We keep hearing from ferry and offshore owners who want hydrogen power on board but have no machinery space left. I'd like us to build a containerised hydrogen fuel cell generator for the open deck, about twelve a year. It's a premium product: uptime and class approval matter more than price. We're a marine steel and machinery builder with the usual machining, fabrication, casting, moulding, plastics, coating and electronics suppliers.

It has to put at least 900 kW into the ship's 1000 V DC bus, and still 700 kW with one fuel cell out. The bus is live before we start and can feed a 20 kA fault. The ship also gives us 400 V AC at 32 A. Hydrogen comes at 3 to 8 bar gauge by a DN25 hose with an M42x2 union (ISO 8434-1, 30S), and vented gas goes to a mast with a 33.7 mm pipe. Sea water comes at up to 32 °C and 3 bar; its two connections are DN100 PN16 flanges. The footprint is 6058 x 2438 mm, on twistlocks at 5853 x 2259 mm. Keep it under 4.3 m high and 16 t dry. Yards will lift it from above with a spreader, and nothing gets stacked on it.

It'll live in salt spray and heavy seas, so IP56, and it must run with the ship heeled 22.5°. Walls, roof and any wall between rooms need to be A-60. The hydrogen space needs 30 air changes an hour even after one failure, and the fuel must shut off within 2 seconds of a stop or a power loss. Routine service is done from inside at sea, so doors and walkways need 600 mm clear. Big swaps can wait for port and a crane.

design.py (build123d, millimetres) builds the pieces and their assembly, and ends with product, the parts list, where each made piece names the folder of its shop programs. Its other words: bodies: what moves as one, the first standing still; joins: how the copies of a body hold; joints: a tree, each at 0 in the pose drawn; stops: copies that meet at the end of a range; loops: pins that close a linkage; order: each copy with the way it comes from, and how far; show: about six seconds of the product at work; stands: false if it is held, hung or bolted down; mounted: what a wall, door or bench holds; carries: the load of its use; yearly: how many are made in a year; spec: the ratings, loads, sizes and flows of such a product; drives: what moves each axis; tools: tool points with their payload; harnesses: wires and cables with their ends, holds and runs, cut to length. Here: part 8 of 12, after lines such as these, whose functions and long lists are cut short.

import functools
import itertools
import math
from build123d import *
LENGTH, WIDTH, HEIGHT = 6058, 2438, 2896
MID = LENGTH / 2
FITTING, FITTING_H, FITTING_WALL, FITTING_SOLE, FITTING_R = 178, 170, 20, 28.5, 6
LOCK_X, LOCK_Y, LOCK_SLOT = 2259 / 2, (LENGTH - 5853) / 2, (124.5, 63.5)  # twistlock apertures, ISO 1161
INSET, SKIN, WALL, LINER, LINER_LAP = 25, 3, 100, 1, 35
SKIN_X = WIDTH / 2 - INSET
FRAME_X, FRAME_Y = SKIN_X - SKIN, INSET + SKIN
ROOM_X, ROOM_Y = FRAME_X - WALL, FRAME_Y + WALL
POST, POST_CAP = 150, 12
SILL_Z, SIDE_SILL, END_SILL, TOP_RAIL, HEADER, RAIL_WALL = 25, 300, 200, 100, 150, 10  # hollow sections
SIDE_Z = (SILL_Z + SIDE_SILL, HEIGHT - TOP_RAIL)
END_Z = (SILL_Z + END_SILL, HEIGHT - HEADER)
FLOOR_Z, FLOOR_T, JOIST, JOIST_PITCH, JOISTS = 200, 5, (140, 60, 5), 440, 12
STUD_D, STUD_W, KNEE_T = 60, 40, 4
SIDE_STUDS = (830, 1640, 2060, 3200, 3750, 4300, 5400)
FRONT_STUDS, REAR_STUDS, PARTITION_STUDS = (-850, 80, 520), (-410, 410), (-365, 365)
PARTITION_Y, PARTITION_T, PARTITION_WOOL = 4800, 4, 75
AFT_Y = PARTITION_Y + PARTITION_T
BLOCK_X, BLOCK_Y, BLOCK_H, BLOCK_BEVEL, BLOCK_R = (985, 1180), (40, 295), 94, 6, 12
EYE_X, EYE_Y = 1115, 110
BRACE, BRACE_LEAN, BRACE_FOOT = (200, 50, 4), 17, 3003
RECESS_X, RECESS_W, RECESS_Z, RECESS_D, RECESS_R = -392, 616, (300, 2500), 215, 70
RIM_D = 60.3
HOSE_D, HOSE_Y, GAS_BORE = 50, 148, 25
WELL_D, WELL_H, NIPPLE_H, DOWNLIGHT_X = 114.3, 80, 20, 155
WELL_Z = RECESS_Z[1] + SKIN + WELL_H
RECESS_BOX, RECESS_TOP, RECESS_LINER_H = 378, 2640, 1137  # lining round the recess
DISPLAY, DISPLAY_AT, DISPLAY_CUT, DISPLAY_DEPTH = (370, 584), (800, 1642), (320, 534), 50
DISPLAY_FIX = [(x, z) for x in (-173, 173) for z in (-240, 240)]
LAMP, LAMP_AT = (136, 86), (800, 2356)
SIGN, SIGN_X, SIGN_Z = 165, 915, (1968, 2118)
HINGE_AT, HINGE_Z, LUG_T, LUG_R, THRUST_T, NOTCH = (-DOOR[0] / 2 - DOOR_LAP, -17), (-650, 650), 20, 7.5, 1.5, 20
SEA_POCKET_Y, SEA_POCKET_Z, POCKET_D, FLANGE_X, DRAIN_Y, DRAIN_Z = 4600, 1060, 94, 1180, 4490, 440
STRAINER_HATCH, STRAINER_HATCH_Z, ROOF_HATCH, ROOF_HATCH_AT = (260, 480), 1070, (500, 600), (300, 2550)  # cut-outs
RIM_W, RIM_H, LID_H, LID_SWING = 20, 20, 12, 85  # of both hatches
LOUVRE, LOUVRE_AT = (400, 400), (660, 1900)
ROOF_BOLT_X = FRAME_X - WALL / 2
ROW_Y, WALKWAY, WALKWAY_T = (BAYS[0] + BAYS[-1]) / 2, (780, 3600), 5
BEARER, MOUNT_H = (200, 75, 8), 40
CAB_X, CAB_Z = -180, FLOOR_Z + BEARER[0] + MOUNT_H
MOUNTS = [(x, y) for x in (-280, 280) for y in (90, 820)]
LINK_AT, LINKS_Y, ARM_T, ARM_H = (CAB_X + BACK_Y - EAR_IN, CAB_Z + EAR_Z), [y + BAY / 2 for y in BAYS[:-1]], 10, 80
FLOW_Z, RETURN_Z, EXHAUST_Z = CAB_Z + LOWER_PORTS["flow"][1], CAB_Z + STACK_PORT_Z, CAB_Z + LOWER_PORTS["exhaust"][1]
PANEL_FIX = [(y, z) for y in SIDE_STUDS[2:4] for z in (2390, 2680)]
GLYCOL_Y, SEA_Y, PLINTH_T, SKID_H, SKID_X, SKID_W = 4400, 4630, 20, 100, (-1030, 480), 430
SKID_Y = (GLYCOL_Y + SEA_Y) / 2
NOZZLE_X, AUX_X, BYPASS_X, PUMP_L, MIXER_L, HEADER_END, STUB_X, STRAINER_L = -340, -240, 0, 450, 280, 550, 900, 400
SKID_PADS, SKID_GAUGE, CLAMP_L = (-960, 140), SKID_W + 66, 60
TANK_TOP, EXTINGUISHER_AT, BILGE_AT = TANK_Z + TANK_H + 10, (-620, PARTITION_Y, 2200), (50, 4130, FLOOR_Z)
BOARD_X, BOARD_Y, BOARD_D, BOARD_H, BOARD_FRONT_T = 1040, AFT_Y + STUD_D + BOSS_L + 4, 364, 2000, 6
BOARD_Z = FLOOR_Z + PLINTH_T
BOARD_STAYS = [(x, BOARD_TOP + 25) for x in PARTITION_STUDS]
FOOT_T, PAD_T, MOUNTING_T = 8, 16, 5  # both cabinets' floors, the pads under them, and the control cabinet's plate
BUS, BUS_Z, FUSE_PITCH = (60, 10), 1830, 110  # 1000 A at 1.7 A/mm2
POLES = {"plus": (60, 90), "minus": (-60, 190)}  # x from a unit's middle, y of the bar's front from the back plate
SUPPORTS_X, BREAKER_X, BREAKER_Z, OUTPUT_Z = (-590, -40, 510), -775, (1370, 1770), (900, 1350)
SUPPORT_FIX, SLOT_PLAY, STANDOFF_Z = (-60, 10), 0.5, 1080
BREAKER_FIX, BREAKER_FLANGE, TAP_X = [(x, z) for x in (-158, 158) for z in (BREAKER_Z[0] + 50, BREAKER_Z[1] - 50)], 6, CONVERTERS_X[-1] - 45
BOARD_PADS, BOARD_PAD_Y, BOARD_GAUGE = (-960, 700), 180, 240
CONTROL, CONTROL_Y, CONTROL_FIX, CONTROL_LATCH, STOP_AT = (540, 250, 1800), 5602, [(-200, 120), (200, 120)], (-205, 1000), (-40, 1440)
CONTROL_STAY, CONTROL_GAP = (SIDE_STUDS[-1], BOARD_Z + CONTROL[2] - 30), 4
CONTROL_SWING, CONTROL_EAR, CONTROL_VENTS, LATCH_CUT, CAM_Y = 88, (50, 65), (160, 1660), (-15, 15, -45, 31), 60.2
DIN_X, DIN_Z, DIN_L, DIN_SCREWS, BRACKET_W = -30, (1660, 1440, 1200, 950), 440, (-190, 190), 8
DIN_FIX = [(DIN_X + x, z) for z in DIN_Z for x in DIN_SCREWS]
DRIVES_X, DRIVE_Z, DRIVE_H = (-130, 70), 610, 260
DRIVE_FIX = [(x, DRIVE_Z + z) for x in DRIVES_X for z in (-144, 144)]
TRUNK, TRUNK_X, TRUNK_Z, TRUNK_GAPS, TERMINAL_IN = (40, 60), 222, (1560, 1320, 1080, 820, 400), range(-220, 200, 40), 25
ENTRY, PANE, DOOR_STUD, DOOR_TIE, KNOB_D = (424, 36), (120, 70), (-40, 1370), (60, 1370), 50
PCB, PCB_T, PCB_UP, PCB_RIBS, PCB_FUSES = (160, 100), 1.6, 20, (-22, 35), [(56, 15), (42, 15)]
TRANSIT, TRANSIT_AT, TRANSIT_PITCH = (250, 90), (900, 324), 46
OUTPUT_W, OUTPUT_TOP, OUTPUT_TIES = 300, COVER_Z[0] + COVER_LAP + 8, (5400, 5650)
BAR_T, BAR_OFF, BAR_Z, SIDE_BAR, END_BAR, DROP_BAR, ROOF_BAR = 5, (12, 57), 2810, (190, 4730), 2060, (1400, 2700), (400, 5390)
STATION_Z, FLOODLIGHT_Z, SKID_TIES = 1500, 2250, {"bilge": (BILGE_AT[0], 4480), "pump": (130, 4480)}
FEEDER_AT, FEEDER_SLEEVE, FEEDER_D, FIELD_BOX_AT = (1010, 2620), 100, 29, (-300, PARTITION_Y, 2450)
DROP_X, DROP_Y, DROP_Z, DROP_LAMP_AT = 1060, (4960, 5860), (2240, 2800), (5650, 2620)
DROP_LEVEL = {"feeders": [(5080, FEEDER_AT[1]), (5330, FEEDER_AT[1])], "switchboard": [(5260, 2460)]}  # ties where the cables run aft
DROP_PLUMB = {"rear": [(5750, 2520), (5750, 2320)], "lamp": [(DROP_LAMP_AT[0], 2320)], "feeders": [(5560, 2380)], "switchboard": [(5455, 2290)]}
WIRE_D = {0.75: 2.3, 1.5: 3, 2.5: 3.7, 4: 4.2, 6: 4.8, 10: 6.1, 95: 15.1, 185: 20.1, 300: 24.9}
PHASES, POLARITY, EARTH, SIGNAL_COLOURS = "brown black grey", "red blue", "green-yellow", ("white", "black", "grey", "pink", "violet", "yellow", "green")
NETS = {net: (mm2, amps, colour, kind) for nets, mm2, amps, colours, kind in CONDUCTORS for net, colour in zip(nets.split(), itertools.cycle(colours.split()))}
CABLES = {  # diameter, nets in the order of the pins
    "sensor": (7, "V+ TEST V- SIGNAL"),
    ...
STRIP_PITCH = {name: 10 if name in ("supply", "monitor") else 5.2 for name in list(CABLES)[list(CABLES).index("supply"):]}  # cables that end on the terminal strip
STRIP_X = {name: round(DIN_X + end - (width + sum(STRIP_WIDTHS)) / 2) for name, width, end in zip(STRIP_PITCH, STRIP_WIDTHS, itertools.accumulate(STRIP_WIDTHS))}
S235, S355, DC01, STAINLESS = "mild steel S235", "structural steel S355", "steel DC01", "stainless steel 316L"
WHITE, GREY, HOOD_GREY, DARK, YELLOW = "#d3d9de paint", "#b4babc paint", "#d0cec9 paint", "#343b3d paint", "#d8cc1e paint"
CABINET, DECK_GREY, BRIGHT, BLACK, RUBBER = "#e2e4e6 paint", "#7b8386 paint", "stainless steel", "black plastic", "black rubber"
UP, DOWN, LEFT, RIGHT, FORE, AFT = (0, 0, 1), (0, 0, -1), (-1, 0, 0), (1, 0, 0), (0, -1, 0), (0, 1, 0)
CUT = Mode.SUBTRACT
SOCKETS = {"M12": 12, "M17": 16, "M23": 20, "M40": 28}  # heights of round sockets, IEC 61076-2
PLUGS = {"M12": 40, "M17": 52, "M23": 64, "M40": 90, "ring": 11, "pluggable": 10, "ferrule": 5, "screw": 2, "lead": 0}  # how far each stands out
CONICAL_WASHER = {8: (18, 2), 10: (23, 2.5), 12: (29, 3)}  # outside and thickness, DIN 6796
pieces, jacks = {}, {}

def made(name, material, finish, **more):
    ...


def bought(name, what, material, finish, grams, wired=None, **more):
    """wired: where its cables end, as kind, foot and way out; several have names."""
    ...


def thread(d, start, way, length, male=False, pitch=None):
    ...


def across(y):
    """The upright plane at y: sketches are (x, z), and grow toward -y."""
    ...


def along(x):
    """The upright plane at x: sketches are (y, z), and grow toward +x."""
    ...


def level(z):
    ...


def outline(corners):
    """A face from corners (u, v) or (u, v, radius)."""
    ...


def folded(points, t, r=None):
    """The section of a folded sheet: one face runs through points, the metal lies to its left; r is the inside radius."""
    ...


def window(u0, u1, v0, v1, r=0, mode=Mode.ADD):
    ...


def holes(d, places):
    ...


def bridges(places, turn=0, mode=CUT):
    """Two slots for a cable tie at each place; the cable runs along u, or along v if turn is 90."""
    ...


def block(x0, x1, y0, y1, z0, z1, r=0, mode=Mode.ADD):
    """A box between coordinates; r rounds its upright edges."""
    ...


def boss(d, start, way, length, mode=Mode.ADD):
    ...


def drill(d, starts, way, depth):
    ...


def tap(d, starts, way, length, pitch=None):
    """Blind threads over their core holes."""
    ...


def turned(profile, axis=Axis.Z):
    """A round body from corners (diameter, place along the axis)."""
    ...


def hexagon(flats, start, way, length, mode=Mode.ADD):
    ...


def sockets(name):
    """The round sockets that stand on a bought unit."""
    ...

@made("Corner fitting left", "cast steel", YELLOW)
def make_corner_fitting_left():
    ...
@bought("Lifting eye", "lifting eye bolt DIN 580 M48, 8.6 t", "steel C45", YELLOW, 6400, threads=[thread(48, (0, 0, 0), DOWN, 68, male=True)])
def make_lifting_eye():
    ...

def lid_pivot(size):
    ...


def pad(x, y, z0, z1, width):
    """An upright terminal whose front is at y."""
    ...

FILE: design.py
for bolt_d, bolt_l, bolt_grams in ((8, 25, 18), (10, 20, 29), (12, 25, 48), (12, 40, 59)):
    pieces[f"Bar bolt M{bolt_d}x{bolt_l}"] = {
        "bought": f"screw and washer assembly M{bolt_d} x {bolt_l}, hexagon head, with captive conical washer DIN 6796", "material": "stainless steel 316", "finish": BRIGHT,
        "grams": bolt_grams, "threads": [thread(bolt_d, (0, 0, 0), DOWN, bolt_l - CONICAL_WASHER[bolt_d][1], male=True)]}


@made("Bar support", "GPO-3 laminate", "#a5322a plastic")
def make_bar_support():
    with BuildPart() as part:
        with BuildSketch(Plane.YZ):
            window(0, 230, -80, BUS[0] / 2)
            for _, y in POLES.values():
                window(y - BUS[1] - SLOT_PLAY, y + SLOT_PLAY, -BUS[0] / 2, BUS[0], mode=CUT)
                holes(5, [(y - BUS[1] + 1, 1 - BUS[0] / 2), (y - 1, 1 - BUS[0] / 2)])  # corner reliefs
        extrude(amount=10, both=True)
        tap(8, [(0, 0, z) for z in SUPPORT_FIX], AFT, 24)
    return part.part


@bought("Standoff insulator", "standoff insulator 80 high, M8, 1500 V", "BMC", "#a5322a plastic", 260,
        threads=[thread(8, (0, 0, 0), AFT, 18), thread(8, (0, 80, 0), FORE, 18)])
def make_standoff_insulator():
    with BuildPart() as part:
        boss(40, (0, 0, 0), AFT, 80)
        hexagon(50, (0, 25, 0), AFT, 30)
        drill(8, [(0, 0, 0), (0, 62, 0)], AFT, 18)
    return part.part


BREAKER = "DC circuit breaker, 2 poles, 1250 A 1000 V, 25 kA, undervoltage release, motor operator 24 V 60 W 20 N m on CAN with lockable rotary handle"
BREAKER_BOLTS = [(x, y, BUS_Z) for x, y in POLES.values()] + [(x, POLES["plus"][1], OUTPUT_Z[1] - 25) for x, _ in POLES.values()]


@bought("Breaker case", BREAKER, "BMC", "#3a3d40 plastic", 32000,
        threads=[thread(12, (x, y - BUS[1], z), FORE, 12) for x, y, z in BREAKER_BOLTS],
        wired=("M17 5", (120, 235, BREAKER_Z[0]), DOWN))
def make_breaker_case():
    """The controller closes it, once both doors are shut and RUN holds its release."""
    middle = sum(BREAKER_Z) / 2
    with BuildPart() as part:
        block(-140, 140, 0, 260, *BREAKER_Z, r=6)
        block(-172, 172, 0, BREAKER_FLANGE, BREAKER_Z[0] + 30, BREAKER_Z[1] - 30)
        block(-120, 120, 260, BOARD_D - 24, middle - 150, middle + 110, r=10)  # motor operator
        block(-85, 85, 260, BOARD_D + 6, middle - 85, middle + 85)
        for x, y, z in BREAKER_BOLTS:
            pad(x, y - BUS[1], *((BREAKER_Z[1], z + 25) if z > middle else (z - 25, BREAKER_Z[0])), 50)
        drill(12, [(x, y - BUS[1], z) for x, y, z in BREAKER_BOLTS], FORE, 12)
        drill(9, [(x, 0, z) for x, z in BREAKER_FIX], AFT, BREAKER_FLANGE)
        drill(20.1, [(0, BOARD_D + 6, middle)], FORE, 50)
        sockets("Breaker case")
    return part.part


@bought("Breaker handle", BREAKER, "PA6-GF30 V0", "#c0281e plastic", 300)
def make_breaker_handle():
    middle = sum(BREAKER_Z) / 2
    with BuildPart() as part:
        boss(20, (0, BOARD_D + 7, middle), FORE, 51)
        boss(60, (0, BOARD_D + 7, middle), AFT, 14)
        block(-12, 12, BOARD_D + 21, BOARD_D + 48, middle - 30, middle + 80, r=5)
    return part.part


@made("Output bridge", S235, DECK_GREY)
def make_output_bridge():
    """Carries the output cables from the switchboard to the ship's sockets."""
    half, top = OUTPUT_W / 2, OUTPUT_TOP - FLOOR_Z
    with BuildPart() as part:
        with BuildSketch(across(OUTPUT_TIES[1] + 40)):
            add(folded([(half, 0), (half, top), (-half, top), (-half, 0)], 3))
        extrude(amount=OUTPUT_TIES[1] - OUTPUT_TIES[0] + 80)
        with BuildSketch(level(top)):
            bridges([(x, y) for x, _ in POLES.values() for y in OUTPUT_TIES], 90, Mode.ADD)
        extrude(amount=-3, mode=CUT)
    return part.part


# ================================================================ Control cabinet: x across, y from its front, z from its foot

CONTROL_X = CONTROL[0] / 2
PLATE_Y = CONTROL[1] - 30
LIP_Y = PLATE_Y - 7.5
TERMINAL_Y = LIP_Y - TERMINAL_IN
CONTROL_TOP_FIX = (CONTROL_Y - CONTROL_STAY[0], CONTROL[1] - 2, CONTROL_STAY[1] - BOARD_Z)


@made("Control casing", DC01, CABINET)
def make_control_casing():
    x, d = CONTROL_X, CONTROL[1]
    with BuildPart() as part:
        with BuildSketch(level(4)):
            add(folded([(x, 0), (x, d), (-x, d), (-x, 0)], 2))
        extrude(amount=CONTROL[2] - 8)
        drill(11, [CONTROL_TOP_FIX], AFT, 2)
    return part.part


@made("Control end", S235, CABINET)
def make_control_end():
    with BuildPart() as part:
        with BuildSketch():
            window(-CONTROL_X, CONTROL_X, 0, CONTROL[1], 3)
            holes(13.5, CONTROL_FIX)
        extrude(amount=FOOT_T)
    return part.part


@made("Control top", S235, CABINET)
def make_control_top():
    """Two upturned ears take the slings."""
    with BuildPart() as part:
        with BuildSketch():
            window(-CONTROL_X, CONTROL_X, 0, CONTROL[1], 3)
            with Locations((DIN_X, TERMINAL_Y)):
                RectangleRounded(*ENTRY, 4, mode=CUT)
        extrude(amount=4)
        (width, height), x, y = CONTROL_EAR, CONTROL_X + 14, CONTROL[1] / 2
        with BuildSketch(across(y)):
            add(folded([(CONTROL_X, 0), (x, 0), (x, height)], 4))
            add(folded([(-x, height), (-x, 0), (-CONTROL_X, 0)], 4))
        extrude(amount=width / 2, both=True)
        drill(20, [(-x, y, height - width / 2)], RIGHT, 2 * x)
    return part.part


@bought("Entry plate", "snap-in cable entry plate with 13 gripping membranes, IP65", "PA6 V0", BLACK, 220)
def make_entry_plate():
    with BuildPart() as part:
        with BuildSketch():
            RectangleRounded(ENTRY[0] + 20, ENTRY[1] + 20, 10)
        extrude(amount=8)
        chamfer(part.edges().group_by(Axis.Z)[-1], 2)
        with BuildSketch():
            RectangleRounded(*ENTRY, 4)
        extrude(amount=-8)
        for name, x in STRIP_X.items():
            drill(CABLES[name][0], [(x - DIN_X, 0, 8)], DOWN, 16)
    return part.part


@made("Mounting plate", S235, CABINET)
def make_mounting_plate():
    x = CONTROL_X - 30
    with BuildPart() as part:
        with BuildSketch(level(360)):
            add(folded([(-x, CONTROL[1] - 2), (-x, PLATE_Y), (x, PLATE_Y), (x, CONTROL[1] - 2)], MOUNTING_T, MOUNTING_T))
        extrude(amount=1380)
        drill(5, [(u, PLATE_Y, z) for u, z in DIN_FIX + DRIVE_FIX], AFT, MOUNTING_T)
    return part.part


@made("Control door", DC01, CABINET)
def make_control_door():
    """Slots low and high let the 450 W of the drives and the power supply out into the ventilated room."""
    with BuildPart() as part:
        with BuildSketch(level(2)):
            add(folded([(-CONTROL_X, -1), (-CONTROL_X, -20), (CONTROL_X, -20), (CONTROL_X, -1)], 2))
        extrude(amount=CONTROL[2] - 4)
        with BuildSketch(across(-18)), Locations(Pos(*CONTROL_LATCH) * Rot(0, 0, 90)):
            window(*LATCH_CUT, 2)
        extrude(amount=2, mode=CUT)
        drill(22.5, [(STOP_AT[0], -20, STOP_AT[1])], AFT, 2)  # 22 mm hole, IEC 60947-5-1
        with BuildSketch(across(-18)):
            with Locations(device_at("Isolator")):
                Circle(KNOB_D / 2 + 2)
            with Locations(device_at("Insulation monitor")):
                RectangleRounded(*PANE, 6)
            with Locations(*[(0, z) for z in CONTROL_VENTS]), GridLocations(150, 20, 3, 10):
                Rectangle(130, 8)
        extrude(amount=2, mode=CUT)
    return part.part


@made("Monitor window", "acrylic", "clear")
def make_monitor_window():
    with BuildPart() as part:
        with BuildSketch():
            RectangleRounded(PANE[0] + 24, PANE[1] + 24, 8)
        extrude(amount=3)
    return part.part


@bought("Earth stud", "weld-on earthing stud M6 with contact flange and flange nut", S235, "copper", 12)
def make_earth_stud():
    with BuildPart() as part:
        boss(14, (0, 0, 0), UP, 5)
        boss(6, (0, 0, 5), UP, 12)
        hexagon(10, (0, 0, 7), UP, 6)
    return part.part


@bought("Tie saddle", "weld-on saddle for a cable tie", DC01, "zinc steel", 6)
def make_tie_saddle():
    with BuildPart() as part:
        with BuildSketch(Plane.XZ):
            add(folded([(-20, 0), (-10, 0), (-6, 4.5), (6, 4.5), (10, 0), (20, 0)], 1.5, 1))
        extrude(amount=5, both=True)
    return part.part


LATCH = "weld-on quarter-turn latch with T-handle, cam and detent"


@bought("Latch housing", LATCH, STAINLESS, BRIGHT, 300)
def make_latch_housing():
    with BuildPart() as part:
        with BuildSketch(across(0)):
            window(-24, 24, LATCH_CUT[2] - 9, LATCH_CUT[3] + 9, 8)
        extrude(amount=2)
        boss(28, (0, -5, 0), AFT, 45)
        drill(12.1, [(0, -5, 0)], AFT, 45)
    return part.part


@bought("Latch handle", LATCH, STAINLESS, BLACK, 250)
def make_latch_handle():
    with BuildPart() as part:
        block(-40, 40, -36, -24, -7, 7, r=4)
        boss(20, (0, -5, 0), FORE, 20)
        boss(12, (0, -5, 0), AFT, CAM_Y + 5)
        with BuildSketch(across(CAM_Y + 4)):
            window(-14, 14, -14, 60, 10)
        extrude(amount=4)
        hexagon(13, (0, CAM_Y + 4, 0), AFT, 5)
    return part.part


@made("Latch keeper", S235, CABINET)
def make_latch_keeper():
    with BuildPart() as part:
        block(0, 25, -5, 0, -20, 20)
    return part.part


BARREL = "weld-on barrel hinge 12 x 80 with brass washer"


@bought("Barrel hinge pin", BARREL, S235, CABINET, 40)
def make_barrel_hinge_pin():
    with BuildPart() as part:
        boss(12, (0, 0, 0), DOWN, 40)
        block(-7, -2, 0, 34, -40, 0)
        block(-8, -2, 22, 34, -40, 0)
        boss(7, (0, 0, 0), UP, 25)
    return part.part


@bought("Barrel hinge eye", BARREL, S235, CABINET, 30)
def make_barrel_hinge_eye():
    with BuildPart() as part:
        boss(12, (0, 0, 0), UP, 40)
        block(-8, -2, 0, 14, 1, 40)
        drill(7.1, [(0, 0, 0)], UP, 26)
    return part.part


@bought("DIN rail", "DIN rail 35 x 7.5, EN 60715, 440 long", "galvanised steel DX51D", "zinc steel", 150)
def make_din_rail():
    with BuildPart() as part:
        with BuildSketch(Plane.YZ):
            half = [(0, 13.5), (-6.5, 13.5), (-6.5, 17.5), (-7.5, 17.5), (-7.5, 12.5), (-1, 12.5)]
            add(outline(half + [(y, -z) for y, z in half[::-1]]))
        extrude(amount=DIN_L / 2, both=True)
        drill(5.3, [(x, 0, 0) for x in DIN_SCREWS], FORE, 1)
    return part.part


@bought("Wiring duct", "slotted wiring duct 40 x 60 with cover and adhesive back, cut to five rows and a riser, end cap with strain relief", "PVC", "#8c9094 plastic", 1900)
def make_wiring_duct():  # the lengths are drawn as one
    half, depth, start = TRUNK[0] / 2, TRUNK[1], DIN_X - DIN_L / 2 + 5
    with BuildPart() as part:
        for wall, mode in ((0, Mode.ADD), (1.5, CUT)):
            with BuildSketch(across(-wall)):
                window(TRUNK_X - half + wall, TRUNK_X + half - wall, TRUNK_Z[-1] - half + wall, TRUNK_Z[0] + half - wall)
                for z in TRUNK_Z:
                    window(start, TRUNK_X, z - half + wall, z + half - wall)
            extrude(amount=depth - 2 * wall, mode=mode)
        with BuildSketch(), Locations(*[(x, -depth / 2) for x in TRUNK_GAPS]):
            Rectangle(32, depth - 16)
        extrude(amount=CONTROL[2], mode=CUT)
        outlet = (TRUNK_X, TERMINAL_Y - PLATE_Y, TRUNK_Z[0] + half + 8)
        boss(18, outlet, DOWN, 9)
        drill(10.7, [outlet], DOWN, 10)
    return part.part


DEVICES = {  # what it is, rail, x, width, height, depth, grams, colour
    "Terminal strip": ("68 terminals 4 and 10 mm2, 1000 V, with earth terminals and end stops", 0, DIN_X, 432, 60, 60, 900, "#8c9094"),
    "Isolator": ("switch-disconnector, 3 poles, 400 V 63 A, with extended lockable handle", 1, -200, 54, 110, 70, 300, "#d9d9d4"),
    "Breaker block": ("four circuit breakers 400 V 10 kA, 3 poles, 16, 16, 10 and 6 A, on a comb", 1, -65, 216, 90, 70, 1500, "#d9d9d4"),
    "Insulation monitor": ("insulation monitor 1000 V DC, 24 V 10 W", 1, 97, 108, 93, 110, 450, "#d9d9d4"),
    "Motor starters": ("four motor starters 400 V 550 W with overload relays and 24 V coils, on a comb", 2, -175, 120, 100, 110, 1200, "#3a3d40"),
    "Controller": ("programmable controller with two CAN ports, two RS-485 ports and I/O, 24 V 25 W", 2, -15, 200, 100, 80, 1100, "#50575e"),
    "Gas controller": ("gas and fire detection controller with detector loop and release output, 24 V 15 W", 2, 130, 90, 100, 110, 500, "#c0281e"),
    "Power supply": ("power supply with battery charger 400 V to 24 V 40 A, one output fused at 20 A and three at 10 A", 3, -78, 150, 125, 130, 2600, "#9aa1a6"),
    "Board carrier": ("snap-in carrier for a circuit board 160 x 100", 3, 80, PCB[0] + 6, PCB[1], PCB_UP, 120, "#3f8f55"),
}
TERMINALS = {  # rows of terminals: on top (1) or underneath (-1), x, pitch, nets
    "Terminal strip": [(side, STRIP_X[name] - DIN_X, pitch, CABLES[name][1]) for side in (-1, 1) for name, pitch in STRIP_PITCH.items()],
    "Isolator": [(1, 0, 18, "L1 L2 L3"), (-1, 0, 18, "1L1 1L2 1L3")],
    "Breaker block": [(-1, -81, 18, "1L1 1L2 1L3"), *[(1, 54 * (n - 3.5), 18, f"{n}L1 {n}L2 {n}L3") for n in (2, 3, 4, 5)]],
    "Insulation monitor": [(1, 0, 20, "PE4 DC+ DC-"), (-1, 0, 7.5, "+24V 0V INSULATION")],
    "Motor starters": [(1, -30, 9, "4L1 4L2 4L3"), (1, 30, 7.5, "K3 K4 K5 K6 0V"), (-1, -30, 9, "U3 V3 W3 U4 V4 W4"), (-1, 30, 9, "U5 V5 W5 U6 V6 W6")],
    "Controller": [(1, -50, 5, "K3 K4 K5 K6 LAMP +24V 0V"), (1, 50, 5, "CAN1_H CAN1_L CAN2_H CAN2_L SHIP_A SHIP_B INSULATION"), (-1, 0, 5, "DRIVE_A DRIVE_B CALL READY")],
    "Gas controller": [(1, 0, 7.5, "+24V 0V LOOP_A LOOP_B RELEASE"), (-1, 0, 7.5, "GAS_OK HALT3 REQUEST")],
    "Power supply": [(1, -50, 9, "5L1 5L2 5L3 PE3"), (1, 30, 7.5, "+24V 0V +24V_M 0V_M +24V_F 0V_F +24V_R 0V_R"), (-1, 0, 12, "BAT+ BAT-")],
}
DRIVE_TERMINALS = [[(1, -45, 10, f"{n + 1}L1 {n + 1}L2 {n + 1}L3 PE{n}"), (1, 45, 7.5, "RUN 0V DRIVE_A DRIVE_B"), (-1, 0, 10, f"U{n} V{n} W{n}")] for n in (1, 2)]


def device_at(name):
    return DEVICES[name][2], DIN_Z[DEVICES[name][1]]


def terminal_mouths(rows, height, y):
    for side, x, pitch, nets in rows:
        count = len(nets.split())
        drill(min(8, math.floor(0.8 * pitch)), [(x + (k - (count - 1) / 2) * pitch, y, side * height / 2) for k in range(count)], (0, 0, -side), 3)


def on_din_foot(front):
    """The section of a unit that hooks behind the rail's lips (DIN foot, EN 60715), from the corners of its upper front."""
    half = [(0, 17.65), (1.2, 17.65), (1.2, 16.5), (4, 17.65), (4, front[0][1]), *front]
    return outline(half + [(y, -z) for y, z in half[::-1]])


@bought("End bracket", "screw clamp end bracket for DIN rail 35, 8 wide", "PA6 V0", "#8c9094 plastic", 15)
def make_end_bracket():
    """One at each end of a row keeps its devices from sliding along the rail."""
    with BuildPart() as part:
        with BuildSketch(Plane.YZ):
            add(on_din_foot([(-20, 28), (-40, 14)]))
        extrude(amount=BRACKET_W / 2, both=True)
        drill(6, [(0, -40, 0)], AFT, 6)
        block(-0.5, 0.5, -35, -32.5, -2.5, 2.5, mode=CUT)
    return part.part


def make_device(name):
    w, h, d = DEVICES[name][3:6]
    with BuildPart() as part:
        with BuildSketch(Plane.YZ):
            add(on_din_foot([(20 - d, h / 2), (20 - d, 22.5), (-d, 22.5)] if name in TERMINALS else [(-d, h / 2)]))
        extrude(amount=w / 2, both=True)
        terminal_mouths(TERMINALS.get(name, ()), h, -TERMINAL_IN)
        if name == "Isolator":
            drill(8.1, [(0, -d, 0)], AFT, 30)
        if name == "Board carrier":  # a ledge and two ribs under the board, and a hook over each end
            edge, face = PCB[0] / 2, -d - PCB_T
            for left, right in itertools.pairwise((-edge, *PCB_RIBS, edge)):
                block(left + 2, right - 2, -d, 6 - d, 2 - h / 2, h / 2 - 2, mode=CUT)
            with BuildSketch():
                for side in (-1, 1):
                    add(outline([(side * x, y) for x, y in ((edge + 0.1, -d), (edge + 0.1, face), (edge - 0.8, face), (edge + 0.5, face - 3), (w / 2, face - 3), (w / 2, -d))][::side]))
            extrude(amount=30, both=True)
    return part.part


for device_name, device in DEVICES.items():
    pieces[device_name] = {"bought": device[0] + ", sprung clip for DIN rail", "material": "PA6 V0", "finish": device[7] + " plastic", "grams": device[6]}


@bought("Isolator handle", pieces["Isolator"]["bought"], "PA6-GF30 V0", "#c0281e plastic", 160)
def make_isolator_handle():
    door = -LIP_Y - 20
    with BuildPart() as part:
        boss(8, (0, door, 0), AFT, 30 - DEVICES["Isolator"][5] - door)
        boss(KNOB_D, (0, door + 6, 0), FORE, 12)
        block(-7, 7, door - 28, door - 5, -23, 23, r=4)
    return part.part


@made("Safety board", "FR4", "#1f6b3a plastic")
def make_safety_board():
    """Two output relays in series release gas and power. Each stop button and the gas controller break two channels: STOP or GAS_OK drops a relay in both chains;
    HALT cuts the controller's pulse-tested CALL, which comes in as REQUEST. Each door has one self-testing switch."""
    with BuildPart() as part:
        with BuildSketch():
            RectangleRounded(*PCB, 2)
            holes(2.7, PCB_FUSES)
        extrude(amount=PCB_T)
    return part.part


@bought("Pump drive", "frequency drive 400 V 5.5 kW with safe torque off", "PC-ABS V0", "#3a3d40 plastic", 3800)
def make_pump_drive():
    with BuildPart() as part:
        block(-70, 70, -180, 0, -DRIVE_H / 2, DRIVE_H / 2, r=6)
        terminal_mouths(DRIVE_TERMINALS[0], DRIVE_H, TERMINAL_Y - PLATE_Y)
        block(-30, 30, -1, 0, -155, 155)
        block(-40, 40, -180, -177, 30, 100, mode=CUT)
        drill(5.5, [(0, 0, z - DRIVE_Z) for _, z in DRIVE_FIX[:2]], FORE, 1)
    return part.part


BATTERY_POSTS, BATTERY_FOOT = {"BAT+": (-130, -50, 214), "BAT-": (130, -50, 214)}, 4


@bought("Backup battery", "sealed lead battery module 24 V 40 Ah with fuse, in a steel case on a steel foot", DC01, DARK, 28000)
def make_backup_battery():
    with BuildPart() as part:
        block(-170, 170, -85, 85, 0, 200, r=6)
        block(-225, 225, -60, 60, 0, BATTERY_FOOT, r=8)
        for post in BATTERY_POSTS.values():
            boss(16, post, DOWN, 14)
            boss(6, post, UP, 8)
        drill(13.5, [(x, 0, 0) for x, _ in CONTROL_FIX], UP, BATTERY_FOOT)
    return part.part


@bought("Stop button", "emergency stop button 22 mm, two break contacts", "PA6 V0", "#c0281e plastic", 70, threads=[thread(22, (0, 0, 0), DOWN, 14, male=True, pitch=1.5)])
def make_stop_button():
    with BuildPart() as part:
        boss(40, (0, 0, 14), UP, 12)
        fillet(part.edges().sort_by(Axis.Z)[-1], 6)
        boss(29, (0, 0, 0), UP, 14)
        boss(22, (0, 0, 0), DOWN, 14)
        boss(20, (0, 0, -14), DOWN, 26)
    return part.part


@bought("Button nut", "ring nut M22x1.5", "PA6 V0", BLACK, 4, threads=[thread(22, (0, 0, 0), UP, 6, pitch=1.5)])
def make_button_nut():
    with BuildPart() as part:
        hexagon(28, (0, 0, 0), UP, 6)
        Hole(11)
    return part.part


# ================================================================ Cable ways, junction boxes and lamps

def cable_bar(length, feet, stems=()):
    """A strip that cables are tied to; its feet hold it off the wall, which is at v = 0."""
    with BuildPart() as part:
        with BuildSketch():
            window(-length / 2, length / 2, *BAR_OFF)
            with Locations((0, BAR_OFF[0])), GridLocations((length - 40) / (feet - 1), 0, feet, 1):
                Rectangle(40, 2 * BAR_OFF[0])
            if stems:
                holes(20, stems)
        extrude(amount=BAR_T / 2, both=True)
    return part.part


BAR_MID = sum(BAR_OFF) / 2
DROP_STEMS = [(z - sum(DROP_BAR) / 2, BAR_MID) for z in (STATION_Z, FLOODLIGHT_Z)]


@made("Side bar", S235, CABINET)
def make_side_bar():
    return cable_bar(SIDE_BAR[1] - SIDE_BAR[0], 7)


@made("End bar", S235, CABINET)
def make_end_bar():
    return cable_bar(END_BAR, 4)


@made("Drop bar", S235, CABINET, threads=[thread(20, (*p, -BAR_T / 2), UP, BAR_T, pitch=1.5) for p in DROP_STEMS])
def make_drop_bar():
    return cable_bar(DROP_BAR[1] - DROP_BAR[0], 4, DROP_STEMS)


@made("Roof bar", S235, DECK_GREY)
def make_roof_bar():
    return cable_bar(ROOF_BAR[1] - ROOF_BAR[0], 6)


@made("Drop plate", S235, CABINET, threads=[thread(20, (DROP_X, *DROP_LAMP_AT), RIGHT, 4, pitch=1.5)])
def make_drop_plate():
    """Gathers the cables over the control cabinet."""
    wall = ROOM_X - LINER
    with BuildPart() as part:
        with BuildSketch(across(DROP_Y[1])):
            add(folded([(wall, DROP_Z[1]), (DROP_X, DROP_Z[1]), (DROP_X, DROP_Z[0]), (wall, DROP_Z[0])], 4))
        extrude(amount=DROP_Y[1] - DROP_Y[0])
        with BuildSketch(along(DROP_X)):
            bridges(sum(DROP_LEVEL.values(), []), 0, Mode.ADD)
            bridges(sum(DROP_PLUMB.values(), []), 90, Mode.ADD)
        extrude(amount=4, mode=CUT)
        drill(20, [(DROP_X, *DROP_LAMP_AT)], RIGHT, 4)
    return part.part


@bought("Floodlight", "LED floodlight Ex mb 24 V 30 W, M20 stem", "PC", "white plastic", 700, ("lead", (100, 0, 24), RIGHT),
        threads=[thread(20, (0, 0, 0), DOWN, BAR_T, male=True, pitch=1.5)])
def make_floodlight():
    with BuildPart() as part:
        block(-100, 100, -30, 30, 10, 50, r=14)
        fillet(part.edges().group_by(Axis.Z)[-1], 8)
        hexagon(30, (0, 0, 0), UP, 10)
        boss(20, (0, 0, 0), DOWN, BAR_T)
    return part.part


@bought("Stop station", "emergency stop station Ex de, two break contacts, M20 stem", "PA6-GF30 V0", "#c0281e plastic", 450, ("M12 4", (30, 0, 28), RIGHT),
        threads=[thread(20, (0, 0, 0), DOWN, BAR_T, male=True, pitch=1.5)])
def make_stop_station():
    with BuildPart() as part:
        turned([(0, -BAR_T), (20, -BAR_T), (20, 0), (60, 0), (60, 56), (52, 60), (29, 60), (29, 74), (40, 74), (40, 82), (30, 87), (0, 87)])
        sockets("Stop station")
    return part.part


@bought("Field box", "field junction box Ex e with CAN I/O, Ex ia barriers, loop couplers and fused ports, 24 V 10 W, weld-on lugs", STAINLESS, BRIGHT, 7500,
        {**{k + 1: ("M12 5", (-160 + 40 * (k // 2), -35 - 45 * (k % 2), 100), UP) for k in range(14)}, "trunk": ("M23 16", (140, -55, 100), UP),
         "release": ("M12 4", (-180, -85, 50), LEFT), "level": ("M12 4", (180, -85, 0), RIGHT),
         **{name: ("M12 4", (55 + 45 * k, -55, -100), DOWN) for k, name in enumerate(("coolant", "mixer", "bilge"))}})
def make_field_box():
    with BuildPart() as part:
        block(-180, 180, -105, -4, -100, 100, r=6)
        block(-183, 183, -120, -105, -103, 103, r=6)
        for z in (-70, 70):
            block(-210, 210, -4, 0, z - 15, z + 15)
        for x, z in itertools.product((-165, 165), (-85, 85)):
            hexagon(10, (x, -120, z), FORE, 4)
        sockets("Field box")
    return part.part


@bought("Roof box", "junction box Ex e with CAN I/O and flow relay, 24 V 8 W, on a weld-on A-60 deck penetration", STAINLESS, BRIGHT, 8500,
        {**{f"fan {k}": ("M17 4", (x, -90, z), FORE) for k, (x, z) in enumerate(((70, 45), (120, 45), (-120, 110)), 1)},
         **{k + 1: ("M12 4", (25 - 45 * (k // 2), -90, 70 + 40 * (k % 2)), FORE) for k in range(6)},
         "aft damper": ("M12 4", (-150, 30, 100), LEFT), "aft probe": ("M12 4", (-150, 65, 105), LEFT),
         "roof power": ("M23 12", (30, -25, -122), RIGHT), "roof control": ("M23 6", (30, 25, -122), RIGHT)})
def make_roof_box():
    with BuildPart() as part:
        block(-160, 160, -100, 100, 0, 4, r=10)
        block(-150, 150, -90, 90, 4, 130, r=6)
        block(-153, 153, -93, 93, 130, 142, r=8)
        block(-30, 30, -45, 45, -150, 0, r=6)
        for x, y in itertools.product((-135, 135), (-75, 75)):
            hexagon(10, (x, y, 142), UP, 4)
        sockets("Roof box")
    return part.part


# ================================================================ Layout: where each copy sits, what holds it, and when it goes in

places, bodies, joins, joints, stops, loops, drives, harnesses = {}, {"frame": []}, [], [], [], [], [], []
HALF_TURN = Pos(0, LENGTH, 0) * Rot(0, 0, 180)  # takes the front left to the rear right
SCREWS = {"Bolt": "ISO4017", "Cap screw": "ISO4762", "Button screw": "ISO7380", "Nut": "ISO4032", "Nylon nut": "ISO7040"}
CRANE = (0, 0, 3800)


def located(place):
    return place if isinstance(place, Location) else Location(place)


def facing(point, way):
    return Plane(point, z_dir=way).location


def move(way, distance):
    return tuple(Vector(way) * distance)


def rounded(vector):
    return [round(v, 2) + 0.0 for v in vector]


def newest(name):
    return f"{name}-{len(places[name])}"


class Station:
    """A place on a cable's way: an end, which has a name and a plug; or a hold, where the bundle lies on the given side of its seat."""

    def __init__(self, at, way, told, name=None, plug="lead", side=(0, 0, 0), nets=""):
        self.at, self.way, self.told, self.name, self.side, self.nets = Vector(at), Vector(way), told, name, Vector(side), nets.split()
        self.start = self.at + self.way * PLUGS[plug.split()[0]]

    def pin(self, net):
        return f"{self.name}.{self.nets.index(net) + 1 if self.nets else 1}"


def jack(name, port="", number=None, **more):
    """A cable's end on a unit: on its newest copy, if no number is given."""
    (kind, foot, way), number = jacks[name][port], number or len(places[name])
    unit = Bench(name, places[name][number - 1])
    label = {"keyed": "numbered label"} if isinstance(port, int) else {}
    return unit.end(f"{name}-{number}", kind, Vector(foot) + Vector(way) * SOCKETS.get(kind[:3], 0), way, port, **label, **more)


def conductor(net, pin=0):
    return NETS.get(net, (0.75, 0.05, SIGNAL_COLOURS[pin % len(SIGNAL_COLOURS)], ""))


def cable(kind, start, end):
    d, nets = CABLES[kind]
    cores = [(net, *conductor(net, pin)) for pin, net in enumerate(nets.split())]
    sizes = [mm2 for _, mm2, *_ in cores]
    return {"kind": "+".join(f"{sizes.count(mm2)}x{mm2}" for mm2 in sorted(set(sizes), reverse=True)) + " screened cable", "d": d, "from": start.name, "to": end.name,
            "cores": [[net, str(pin), str(pin), f"{colour} {mm2} mm2", amps] for pin, (net, mm2, amps, colour, _) in enumerate(cores, 1)]}


def wire(net, start, end):
    mm2, amps, colour, insulation = conductor(net)
    return [net, start.pin(net), end.pin(net), f"{mm2} mm2 {colour} {insulation}".strip(), amps]


def free_length(points, first, last, ease):
    """The length of a fair curve through points that leaves and arrives along the given ways; ease is the least room that a bend takes."""
    ways, length = [first, *[((b - a).normalized() + (c - b).normalized()).normalized() for a, b, c in zip(points, points[1:], points[2:])], last], 0
    for p, u, q, v in zip(points, ways, points[1:], ways[1:]):
        chord = (q - p).length
        out, back = (max(0.55 * ahead, min(chord ** 2 / (1.5 * (chord + ahead)), ease)) for ahead in ((q - p).dot(u), (q - p).dot(v)))
        length += Edge.make_bezier(p, p + u * out, q - v * back, q).length
    return round(length)


class Bench:
    """A sub-assembly in its own frame. Its steps stand in the order of work."""

    def __init__(self, name, frame=Location(), body="frame", reach=3000):
        self.name, self.frame, self.body, self.reach, self.steps = name, located(frame), body, reach, []

    def point(self, p):
        return [round(v, 3) for v in (self.frame * Pos(*p)).position]

    def vector(self, v):
        return [round(a - b, 4) for a, b in zip((self.frame * Pos(*v)).position, self.frame.position)]

    def within(self, frame):
        """The same steps, written in the frame of one of its parts."""
        view = Bench(self.name, self.frame * located(frame), self.body, self.reach)
        view.steps = self.steps
        return view

    def copy(self, name, place=(0, 0, 0), body=None, **joined):
        places.setdefault(name, []).append(self.frame * located(place))
        copy = f"{name}-{len(places[name])}"
        if (body or self.body) != "frame":
            bodies.setdefault(body or self.body, []).append(copy)
        for kind, others in joined.items():
            joins.extend([copy, other, kind] for other in ([others] if isinstance(others, str) else others))
        return copy

    def step(self, copies, way=UP):
        """way: where it comes from, or a list of straight moves from its place outward."""
        how = {"path": [self.vector(m) for m in way]} if isinstance(way, list) else {"from": self.vector(way), "travel": self.reach}
        self.steps.append({"put": list(copies), **(how if self.steps else {})})
        return copies

    def put(self, name, place=(0, 0, 0), way=UP, body=None, **joined):
        return self.step([self.copy(name, place, body, **joined)], way)[0]

    def put_all(self, name, several, way=UP, **joined):
        return self.step([self.copy(name, place, **joined) for place in several], way)

    def fit(self, other, way=UP):
        self.steps.append({"group": other.name, "steps": other.steps})
        self.step(["@" + other.name], way)

    def screws(self, name, points, out, then=None, body=None):
        """Screws or nuts that bear at points; then: further moves where there is no straight way in."""
        kind, _, size = name.rpartition(" ")
        if kind in SCREWS:
            pieces[name] = {"bought": f"{SCREWS[kind]} {size}", "material": "stainless steel 316"}
        copies = [self.copy(name, facing(p, out), body) for p in points]
        return self.step(copies, [move(out, int(size.partition("x")[2] or 20) + 2), *then] if then else out)

    def hinge(self, name, at, axis, on=None, **more):
        joints.append({"name": name, "type": "hinge", "on": on or self.body, "moves": name, "at": self.point(at), "axis": self.vector(axis), **more})

    def unit(self, joint, fixed, moving, place, way=UP, at=(0, 0, 0), axis=UP, drive=None, turned=Location(), more=None, **joined):
        """A bought unit with a part that turns; drive is its torque and speed. A motor starts with half as much again, a quarter-turn actuator doesn't."""
        place = located(place)
        pair = self.step([self.copy(fixed, place, **joined), self.copy(moving, place * turned, joint)], way)
        self.within(place).hinge(joint, at, axis, **(more or {}), **({} if drive else {"holds_by": pair}))
        if drive:
            drives.append({"joint": joint, "by": pair, "rated": drive[0], "peak": drive[0] if more else round(1.5 * drive[0], 2), "speed": drive[1], "brake": False})
        return pair

    def end(self, copy, kind, at, out, port="", nets="", row=None, **more):
        at, out = self.point(at), self.vector(out)
        told = {"on": copy, "by": kind, "at": rounded(at), "out": rounded(out), **({"row": rounded(self.vector(row))} if row else {}), **more}
        return Station(at, out, told, f"{copy} {port}".strip(), kind, nets=nets)

    def lug(self, name, at, axis, out, port="", **more):
        """A ring terminal on the copy of that screw which stands nearest."""
        number = min(range(len(places[name])), key=lambda k: (places[name][k].position - Vector(self.point(at))).length) + 1
        return self.end(f"{name}-{number}", "ring " + name.split()[-1].partition("x")[0], at, out, port, row=axis, **more)

    def hold(self, at, way, side=(0, 0, 0), **told):
        return Station(self.point(at), self.vector(way), told, side=self.vector(side))

    def ties(self, copy, origin, way, side, **more):
        """Cable ties on a line of a copy, by their place along it."""
        return functools.cache(lambda at: self.hold(Vector(origin) + Vector(way) * at, way, side, tie=copy, **more))

    def harness(self, name, *leads, after=None):
        """A lead is a kind of cable or a single wire's net, then its way: stations, and between them guide points, slack in mm or a style."""
        stations = lambda way: [step for step in way if isinstance(step, Station)]
        sizes, runs = {}, {}
        for what, *way in leads:
            for station in stations(way):
                sizes.setdefault(station, []).append(CABLES[what][0] if what in CABLES else WIRE_D[conductor(what)[0]])
        bundle = {s: max(sum(sorted(d)[-2:]), 1.2 * math.hypot(*d) * (len(d) > 1)) for s, d in sizes.items()}
        at = {s: s.start + s.side * (d / 2) for s, d in bundle.items()}
        names = {s: s.name or f"hold {k}" for k, s in enumerate(sizes)}
        for _, *way in leads:
            for a, b in itertools.pairwise(stations(way)):
                between = way[way.index(a) + 1:way.index(b)]
                points = [at[a], *[Vector(self.point(p)) for p in between if isinstance(p, tuple)], at[b]]
                first = a.way if a.name or a.way.dot(points[1] - points[0]) > 0 else -a.way
                last = -b.way if b.name or b.way.dot(points[-1] - points[-2]) < 0 else b.way
                carried = min(sizes[a], sizes[b], key=len)
                style = next((own for own in between if isinstance(own, dict)), {"cover": "ties"} if len(carried) > 2 and not b.name else {})
                length = round(sum((q - p).length for p, q in itertools.pairwise(points))) if "dressed" in style else free_length(points, first, last, 12 * max(carried))
                slack = sum(n for n in between if isinstance(n, int))
                runs.setdefault(frozenset((a, b)), {"via": [names[a], length + slack, *map(rounded, points[1:-1]), names[b]], **style})
        harnesses.append({"name": f"{self.name}: {name}", "after": after or self.steps[-1]["put"][0], "ends": {s.name: s.told for s in sizes if s.name},
                          "holds": {names[s]: {**s.told, "at": rounded(at[s]), "along": rounded(s.way)} for s in sizes if not s.name}, "runs": list(runs.values()),
                          "wires": [wire(what, way[0], way[-1]) for what, *way in leads if what not in CABLES],
                          "cables": [cable(what, way[0], way[-1]) for what, *way in leads if what in CABLES]})


def welded(copy, *others):
    joins.extend([copy, other, "weld"] for other in others)


def lay_frame(shell):
    """Posts, sills, floor and rails, welded in a jig; then studs and skin."""
    corners = [(side, end) for end in (0, 1) for side in (-1, 1)]
    aft = lambda y, end: LENGTH - y if end else y
    fittings = shell.step([shell.copy(f"Corner fitting {'left' if (side < 0) != end else 'right'}", Pos(side * LOCK_X, aft(LOCK_Y, end), 0) * Rot(0, 0, 180 * end)) for side, end in corners])
    posts = shell.step([shell.copy("Corner post", (side * (FRAME_X - POST / 2), aft(FRAME_Y + POST / 2, end), FITTING_H), weld=f) for (side, end), f in zip(corners, fittings)])
    sills = shell.step([shell.copy("Side sill", (side * ROOF_BOLT_X, MID, SILL_Z + SIDE_SILL / 2), weld=posts[k::2] + fittings[k::2]) for k, side in enumerate((-1, 1))])
    ends = (Location(), HALF_TURN)
    end_sills = shell.step([shell.copy("End sill", turn * Pos(0, FRAME_Y + WALL / 2, SILL_Z + END_SILL / 2), weld=posts[2 * k:][:2] + fittings[2 * k:][:2]) for k, turn in enumerate(ends)])
    joists = shell.put_all("Floor joist", [(0, MID + (k - (JOISTS - 1) / 2) * JOIST_PITCH, FLOOR_Z - FLOOR_T - JOIST[0] / 2) for k in range(JOISTS)], weld=sills)
    floor = shell.put("Floor plate", (0, MID, FLOOR_Z - FLOOR_T), weld=sills + end_sills + joists)
    partition = shell.put("Partition", across(AFT_Y), weld=[floor, *sills])
    quarter = Rot(0, 0, 90)
    sole = shell.put("Partition beam", Plane((-ROOM_X, AFT_Y + STUD_D / 2, FLOOR_Z + STUD_W / 2), AFT, RIGHT), weld=[partition, floor])
    shell.put_all("Partition stud", [Pos(x, AFT_Y + STUD_D / 2, FLOOR_Z + STUD_W) * quarter for x in PARTITION_STUDS], weld=[partition, sole])
    rails = shell.step([shell.copy("Top rail", (side * ROOF_BOLT_X, MID, HEIGHT - TOP_RAIL / 2), weld=[*posts[k::2], partition]) for k, side in enumerate((-1, 1))])
    headers = shell.step([shell.copy("End header", turn * Pos(0, FRAME_Y + WALL / 2, HEIGHT - HEADER / 2), weld=posts[2 * k:][:2]) for k, turn in enumerate(ends)])
    for k, (side, end) in enumerate(corners):
        lie = Rot(180 * end, 180 * (side > 0), 0)
        cap = shell.put("Post cap", Pos(side * FRAME_X, aft(FRAME_Y, end), HEIGHT - POST_CAP / 2) * lie, weld=[posts[k], rails[k % 2], headers[end]])
        shell.put("Lifting block", Pos(side * EYE_X, aft(EYE_Y, end), HEIGHT + BLOCK_H / 2) * lie, weld=cap)
    for k, (side, hand, fore_panel, aft_panel) in enumerate(((-1, "left", "Door side panel", "Long side panel"), (1, "right", "Short side panel", "Sea side panel"))):
        out, beams, face = (side, 0, 0), [sills[k], rails[k]], along(min(side * FRAME_X, side * SKIN_X))
        studs = shell.put_all("Side stud", [(side * (FRAME_X - STUD_D / 2), y, SIDE_Z[0]) for y in SIDE_STUDS], out, weld=beams)
        brace = shell.put(f"Wall brace {hand}", (side * FRAME_X, BRACE_FOOT, SIDE_Z[0]), out, weld=beams)
        knees = shell.put_all("Side knee", [turn * along(min(s * FRAME_X, s * (FRAME_X - KNEE_T))).location for turn, s in zip(ends, (side, -side))], out)
        shell.put("Side surround", face, out, weld=beams + posts[k::2] + knees)
        shell.put(fore_panel, face, out, weld=[*beams, brace, knees[0], *studs[:3]])
        shell.put(aft_panel, face, out, weld=[*beams, brace, knees[1], partition, *studs[3:]])
    for k, (turn, panel, xs) in enumerate(zip(ends, ("Front panel", "Rear panel"), (FRONT_STUDS, REAR_STUDS))):
        wall, beams = shell.within(turn), [end_sills[k], headers[k]]
        studs = wall.put_all("End stud", [Pos(x, FRAME_Y + STUD_D / 2, END_Z[0]) * quarter for x in xs], FORE, weld=beams)
        knees = wall.put_all("End knee", [across(FRAME_Y + KNEE_T), Plane((0, FRAME_Y, 0), LEFT, AFT)], FORE)
        wall.put("End surround", across(FRAME_Y), FORE, weld=beams + posts[2 * k:][:2] + knees)
        shell.put(panel, across(LENGTH - INSET if k else FRAME_Y), AFT if k else FORE, weld=beams + studs + knees)
    shell.step([shell.copy("Panel boss", facing((STUD_D - FRAME_X, y, z), RIGHT), weld=f"Side stud-{SIDE_STUDS.index(y) + 1}") for y, z in PANEL_FIX], [(150, 0, 0), CRANE])
    shell.step([shell.copy("Panel boss", facing((x, AFT_Y + STUD_D, z), AFT), weld=f"Partition stud-{k}") for k, (x, z) in enumerate(BOARD_STAYS, 1)], [(0, 150, 0), CRANE])
    shell.put("Cabinet boss", facing((FRAME_X - STUD_D, *CONTROL_STAY), LEFT), [(-150, 0, 0), CRANE], weld=newest("Side stud"))
    shell.put_all("Top stay", [across(y + ARM_T / 2) for y in LINKS_Y], [(-150, 0, 0), CRANE], weld=rails[1])

def lay_foundations(shell):
    floor = "Floor plate-1"
    shell.put_all("Module bearer", [(CAB_X + y, ROW_Y, FLOOR_Z + BEARER[0] / 2) for _, y in MOUNTS[:2]], [(0, 0, 300), (-150, 0, 0), CRANE], weld=floor)
    shell.put("Bilge switch", BILGE_AT, weld=floor)
    pads = {"Skid pad": [(x, SKID_Y) for x in SKID_PADS], "Board pad": [(x, BOARD_Y + BOARD_PAD_Y) for x in BOARD_PADS], "Control pad": [(CONTROL_AT.position.X + CONTROL_FIX[0][1], CONTROL_Y)]}
    for name, several in pads.items():
        for x, y in several:
            shell.put(name, (x, y, FLOOR_Z), [(0, 0, 300), (-x / 4, 0, 0), CRANE], weld=floor)


def lay_pockets(shell):
    """The hose recess, the sea water pocket and the cable pocket."""
    recess = Bench("hose recess", (RECESS_X, INSET, 0))
    wall = recess.put("Recess wall")
    recess.put("Recess rim", across(SKIN + RIM_D / 2), FORE, weld=[wall, "Front panel-1"])
    recess.put("Recess back", across(RECESS_D + SKIN), AFT, weld=wall)
    well = recess.put("Inlet well", (0, HOSE_Y - INSET, WELL_Z - WELL_H), weld=wall)
    recess.put("Inlet nipple", (0, HOSE_Y - INSET, WELL_Z), weld=well)
    shell.fit(recess, [(0, 400, 0), CRANE])
    sea = Bench("sea pocket")
    middle = Pos(0, SEA_POCKET_Y, SEA_POCKET_Z)
    plate = sea.put("Sea pocket plate", middle * along(ROOM_X).location)
    stubs = sea.put_all("Sea stub", [(STUB_X, SEA_Y, z) for z in (FLOW_Z, RETURN_Z)], RIGHT, weld=plate)
    sea.step([sea.copy("Sea flange", Plane((FLANGE_X - 20, SEA_Y, z), AFT, RIGHT), weld=stub) for z, stub in zip((FLOW_Z, RETURN_Z), stubs)], RIGHT)
    sea.put("Sea pocket wall", middle * along(FRAME_X - POCKET_D).location, RIGHT, weld=[plate, "Sea side panel-1"])
    sea.unit("strainer hatch", "Strainer hatch frame", "Strainer hatch lid", along(FRAME_X - POCKET_D).location * Pos(SEA_POCKET_Y, STRAINER_HATCH_Z), RIGHT,
             lid_pivot(STRAINER_HATCH), LEFT, more={"range": [0, LID_SWING]}, weld=plate)
    shell.fit(sea, [(-300, 0, 0), CRANE])
    shell.put("Outlet louvre", Plane((LOUVRE_AT[0], LENGTH - INSET, LOUVRE_AT[1]), LEFT, AFT), AFT, weld="Rear panel-1")
    inward = [(0, -400, 0), CRANE]
    wall = shell.put("Cable pocket wall", GLAND_FACE.offset(-POCKET_D), inward, weld="Rear panel-1")
    shell.put("Gland plate", GLAND_FACE, inward, weld=wall)


def lay_door_frame(shell, frame, panel):
    wall = shell.within(frame)
    wall.put("Door coaming", way=[(0, 350, 0), CRANE], weld=panel)
    rim = wall.put("Door rim", way=FORE, weld=panel)
    wall.put_all("Frame hinge lug", [Pos(*HINGE_AT, z) * Rot(0, 180, 0) for z in HINGE_Z], FORE, weld=rim)


def lay_lining(shell):
    """Wool on the walls; the liners are plug-welded to sills and rails."""
    middle = sum(SIDE_Z) / 2
    for k, (side, name, aft_name) in enumerate(((-1, "Door wall", "Aft side"), (1, "Sea wall", "Control wall"))):
        inward, beams, face = [(-side * 320, 0, 0), CRANE], [f"Side sill-{k + 1}", f"Top rail-{k + 1}"], along(min(side * ROOM_X, side * (ROOM_X - LINER)))
        past_stays = [(-620, 0, 0), CRANE] if side > 0 else inward
        shell.put(f"{name} wool", along(side * FRAME_X), past_stays)
        shell.put(f"{aft_name} wool", Plane((side * FRAME_X, 0, middle), AFT, (-side, 0, 0)), inward)
        shell.put(f"{name} liner", face, past_stays, weld=beams)
        shell.put(f"{aft_name} liner", face, inward, weld=beams)
    aft, fore = [(0, 400, 0), CRANE], [(0, -400, 0), CRANE]
    shell.put("Partition head", (0, AFT_Y + STUD_D / 2, HEIGHT - STUD_W / 2), weld=["Partition-1", *[f"Partition stud-{k}" for k in (1, 2)]])
    for name, at in (("Cable transit", TRANSIT_AT), ("Feeder transit", FEEDER_AT)):
        shell.put(name, across(AFT_Y + 80).location * Pos(*at), fore, weld="Partition-1")
    shell.put("Partition wool", across(AFT_Y), aft)
    shell.put("Partition liner", across(AFT_Y + PARTITION_WOOL + LINER), aft, weld="Floor plate-1")
    shell.put("Front wool", across(FRAME_Y), aft)
    front = shell.put("Front liner", across(ROOM_Y + LINER), aft, weld=["End sill-1", "End header-1"])
    shell.put("Recess wool", (RECESS_X, INSET, 0), aft, glue="Recess back-1")
    for z in (0, RECESS_LINER_H):
        shell.put("Recess liner", (RECESS_X, INSET, z), aft, weld=front)
    shell.put("Rear wool", across(LENGTH - FRAME_Y), fore)
    shell.put("Rear liner", across(LENGTH - ROOM_Y), fore, weld=["End sill-2", "End header-2"])


def lay_front_fittings(shell):
    face = across(INSET).location
    shell.put("Display", face * Pos(*DISPLAY_AT), FORE)
    shell.put_all("Display screw", [facing((DISPLAY_AT[0] + x, FRAME_Y, DISPLAY_AT[1] + z), AFT) for x, z in DISPLAY_FIX], [(0, 400, 0), CRANE])
    shell.put("Status lamp", face * Pos(*LAMP_AT), FORE)
    shell.put("Lock nut", facing((LAMP_AT[0], FRAME_Y, LAMP_AT[1]), AFT), [(0, 400, 0), CRANE])
    lights = [(RECESS_X + x, HOSE_Y, RECESS_Z[1]) for x in (-DOWNLIGHT_X, DOWNLIGHT_X)]
    shell.put_all("Recess light", lights, [(0, 0, -40), (0, -500, 0)])
    shell.put_all("Lock nut", [(x, y, z + SKIN) for x, y, z in lights], [(0, 0, 30), (0, 300, 0), CRANE])
    shell.put_all("Warning sign", [face * Pos(SIGN_X, z) for z in SIGN_Z], FORE, glue="Front panel-1")
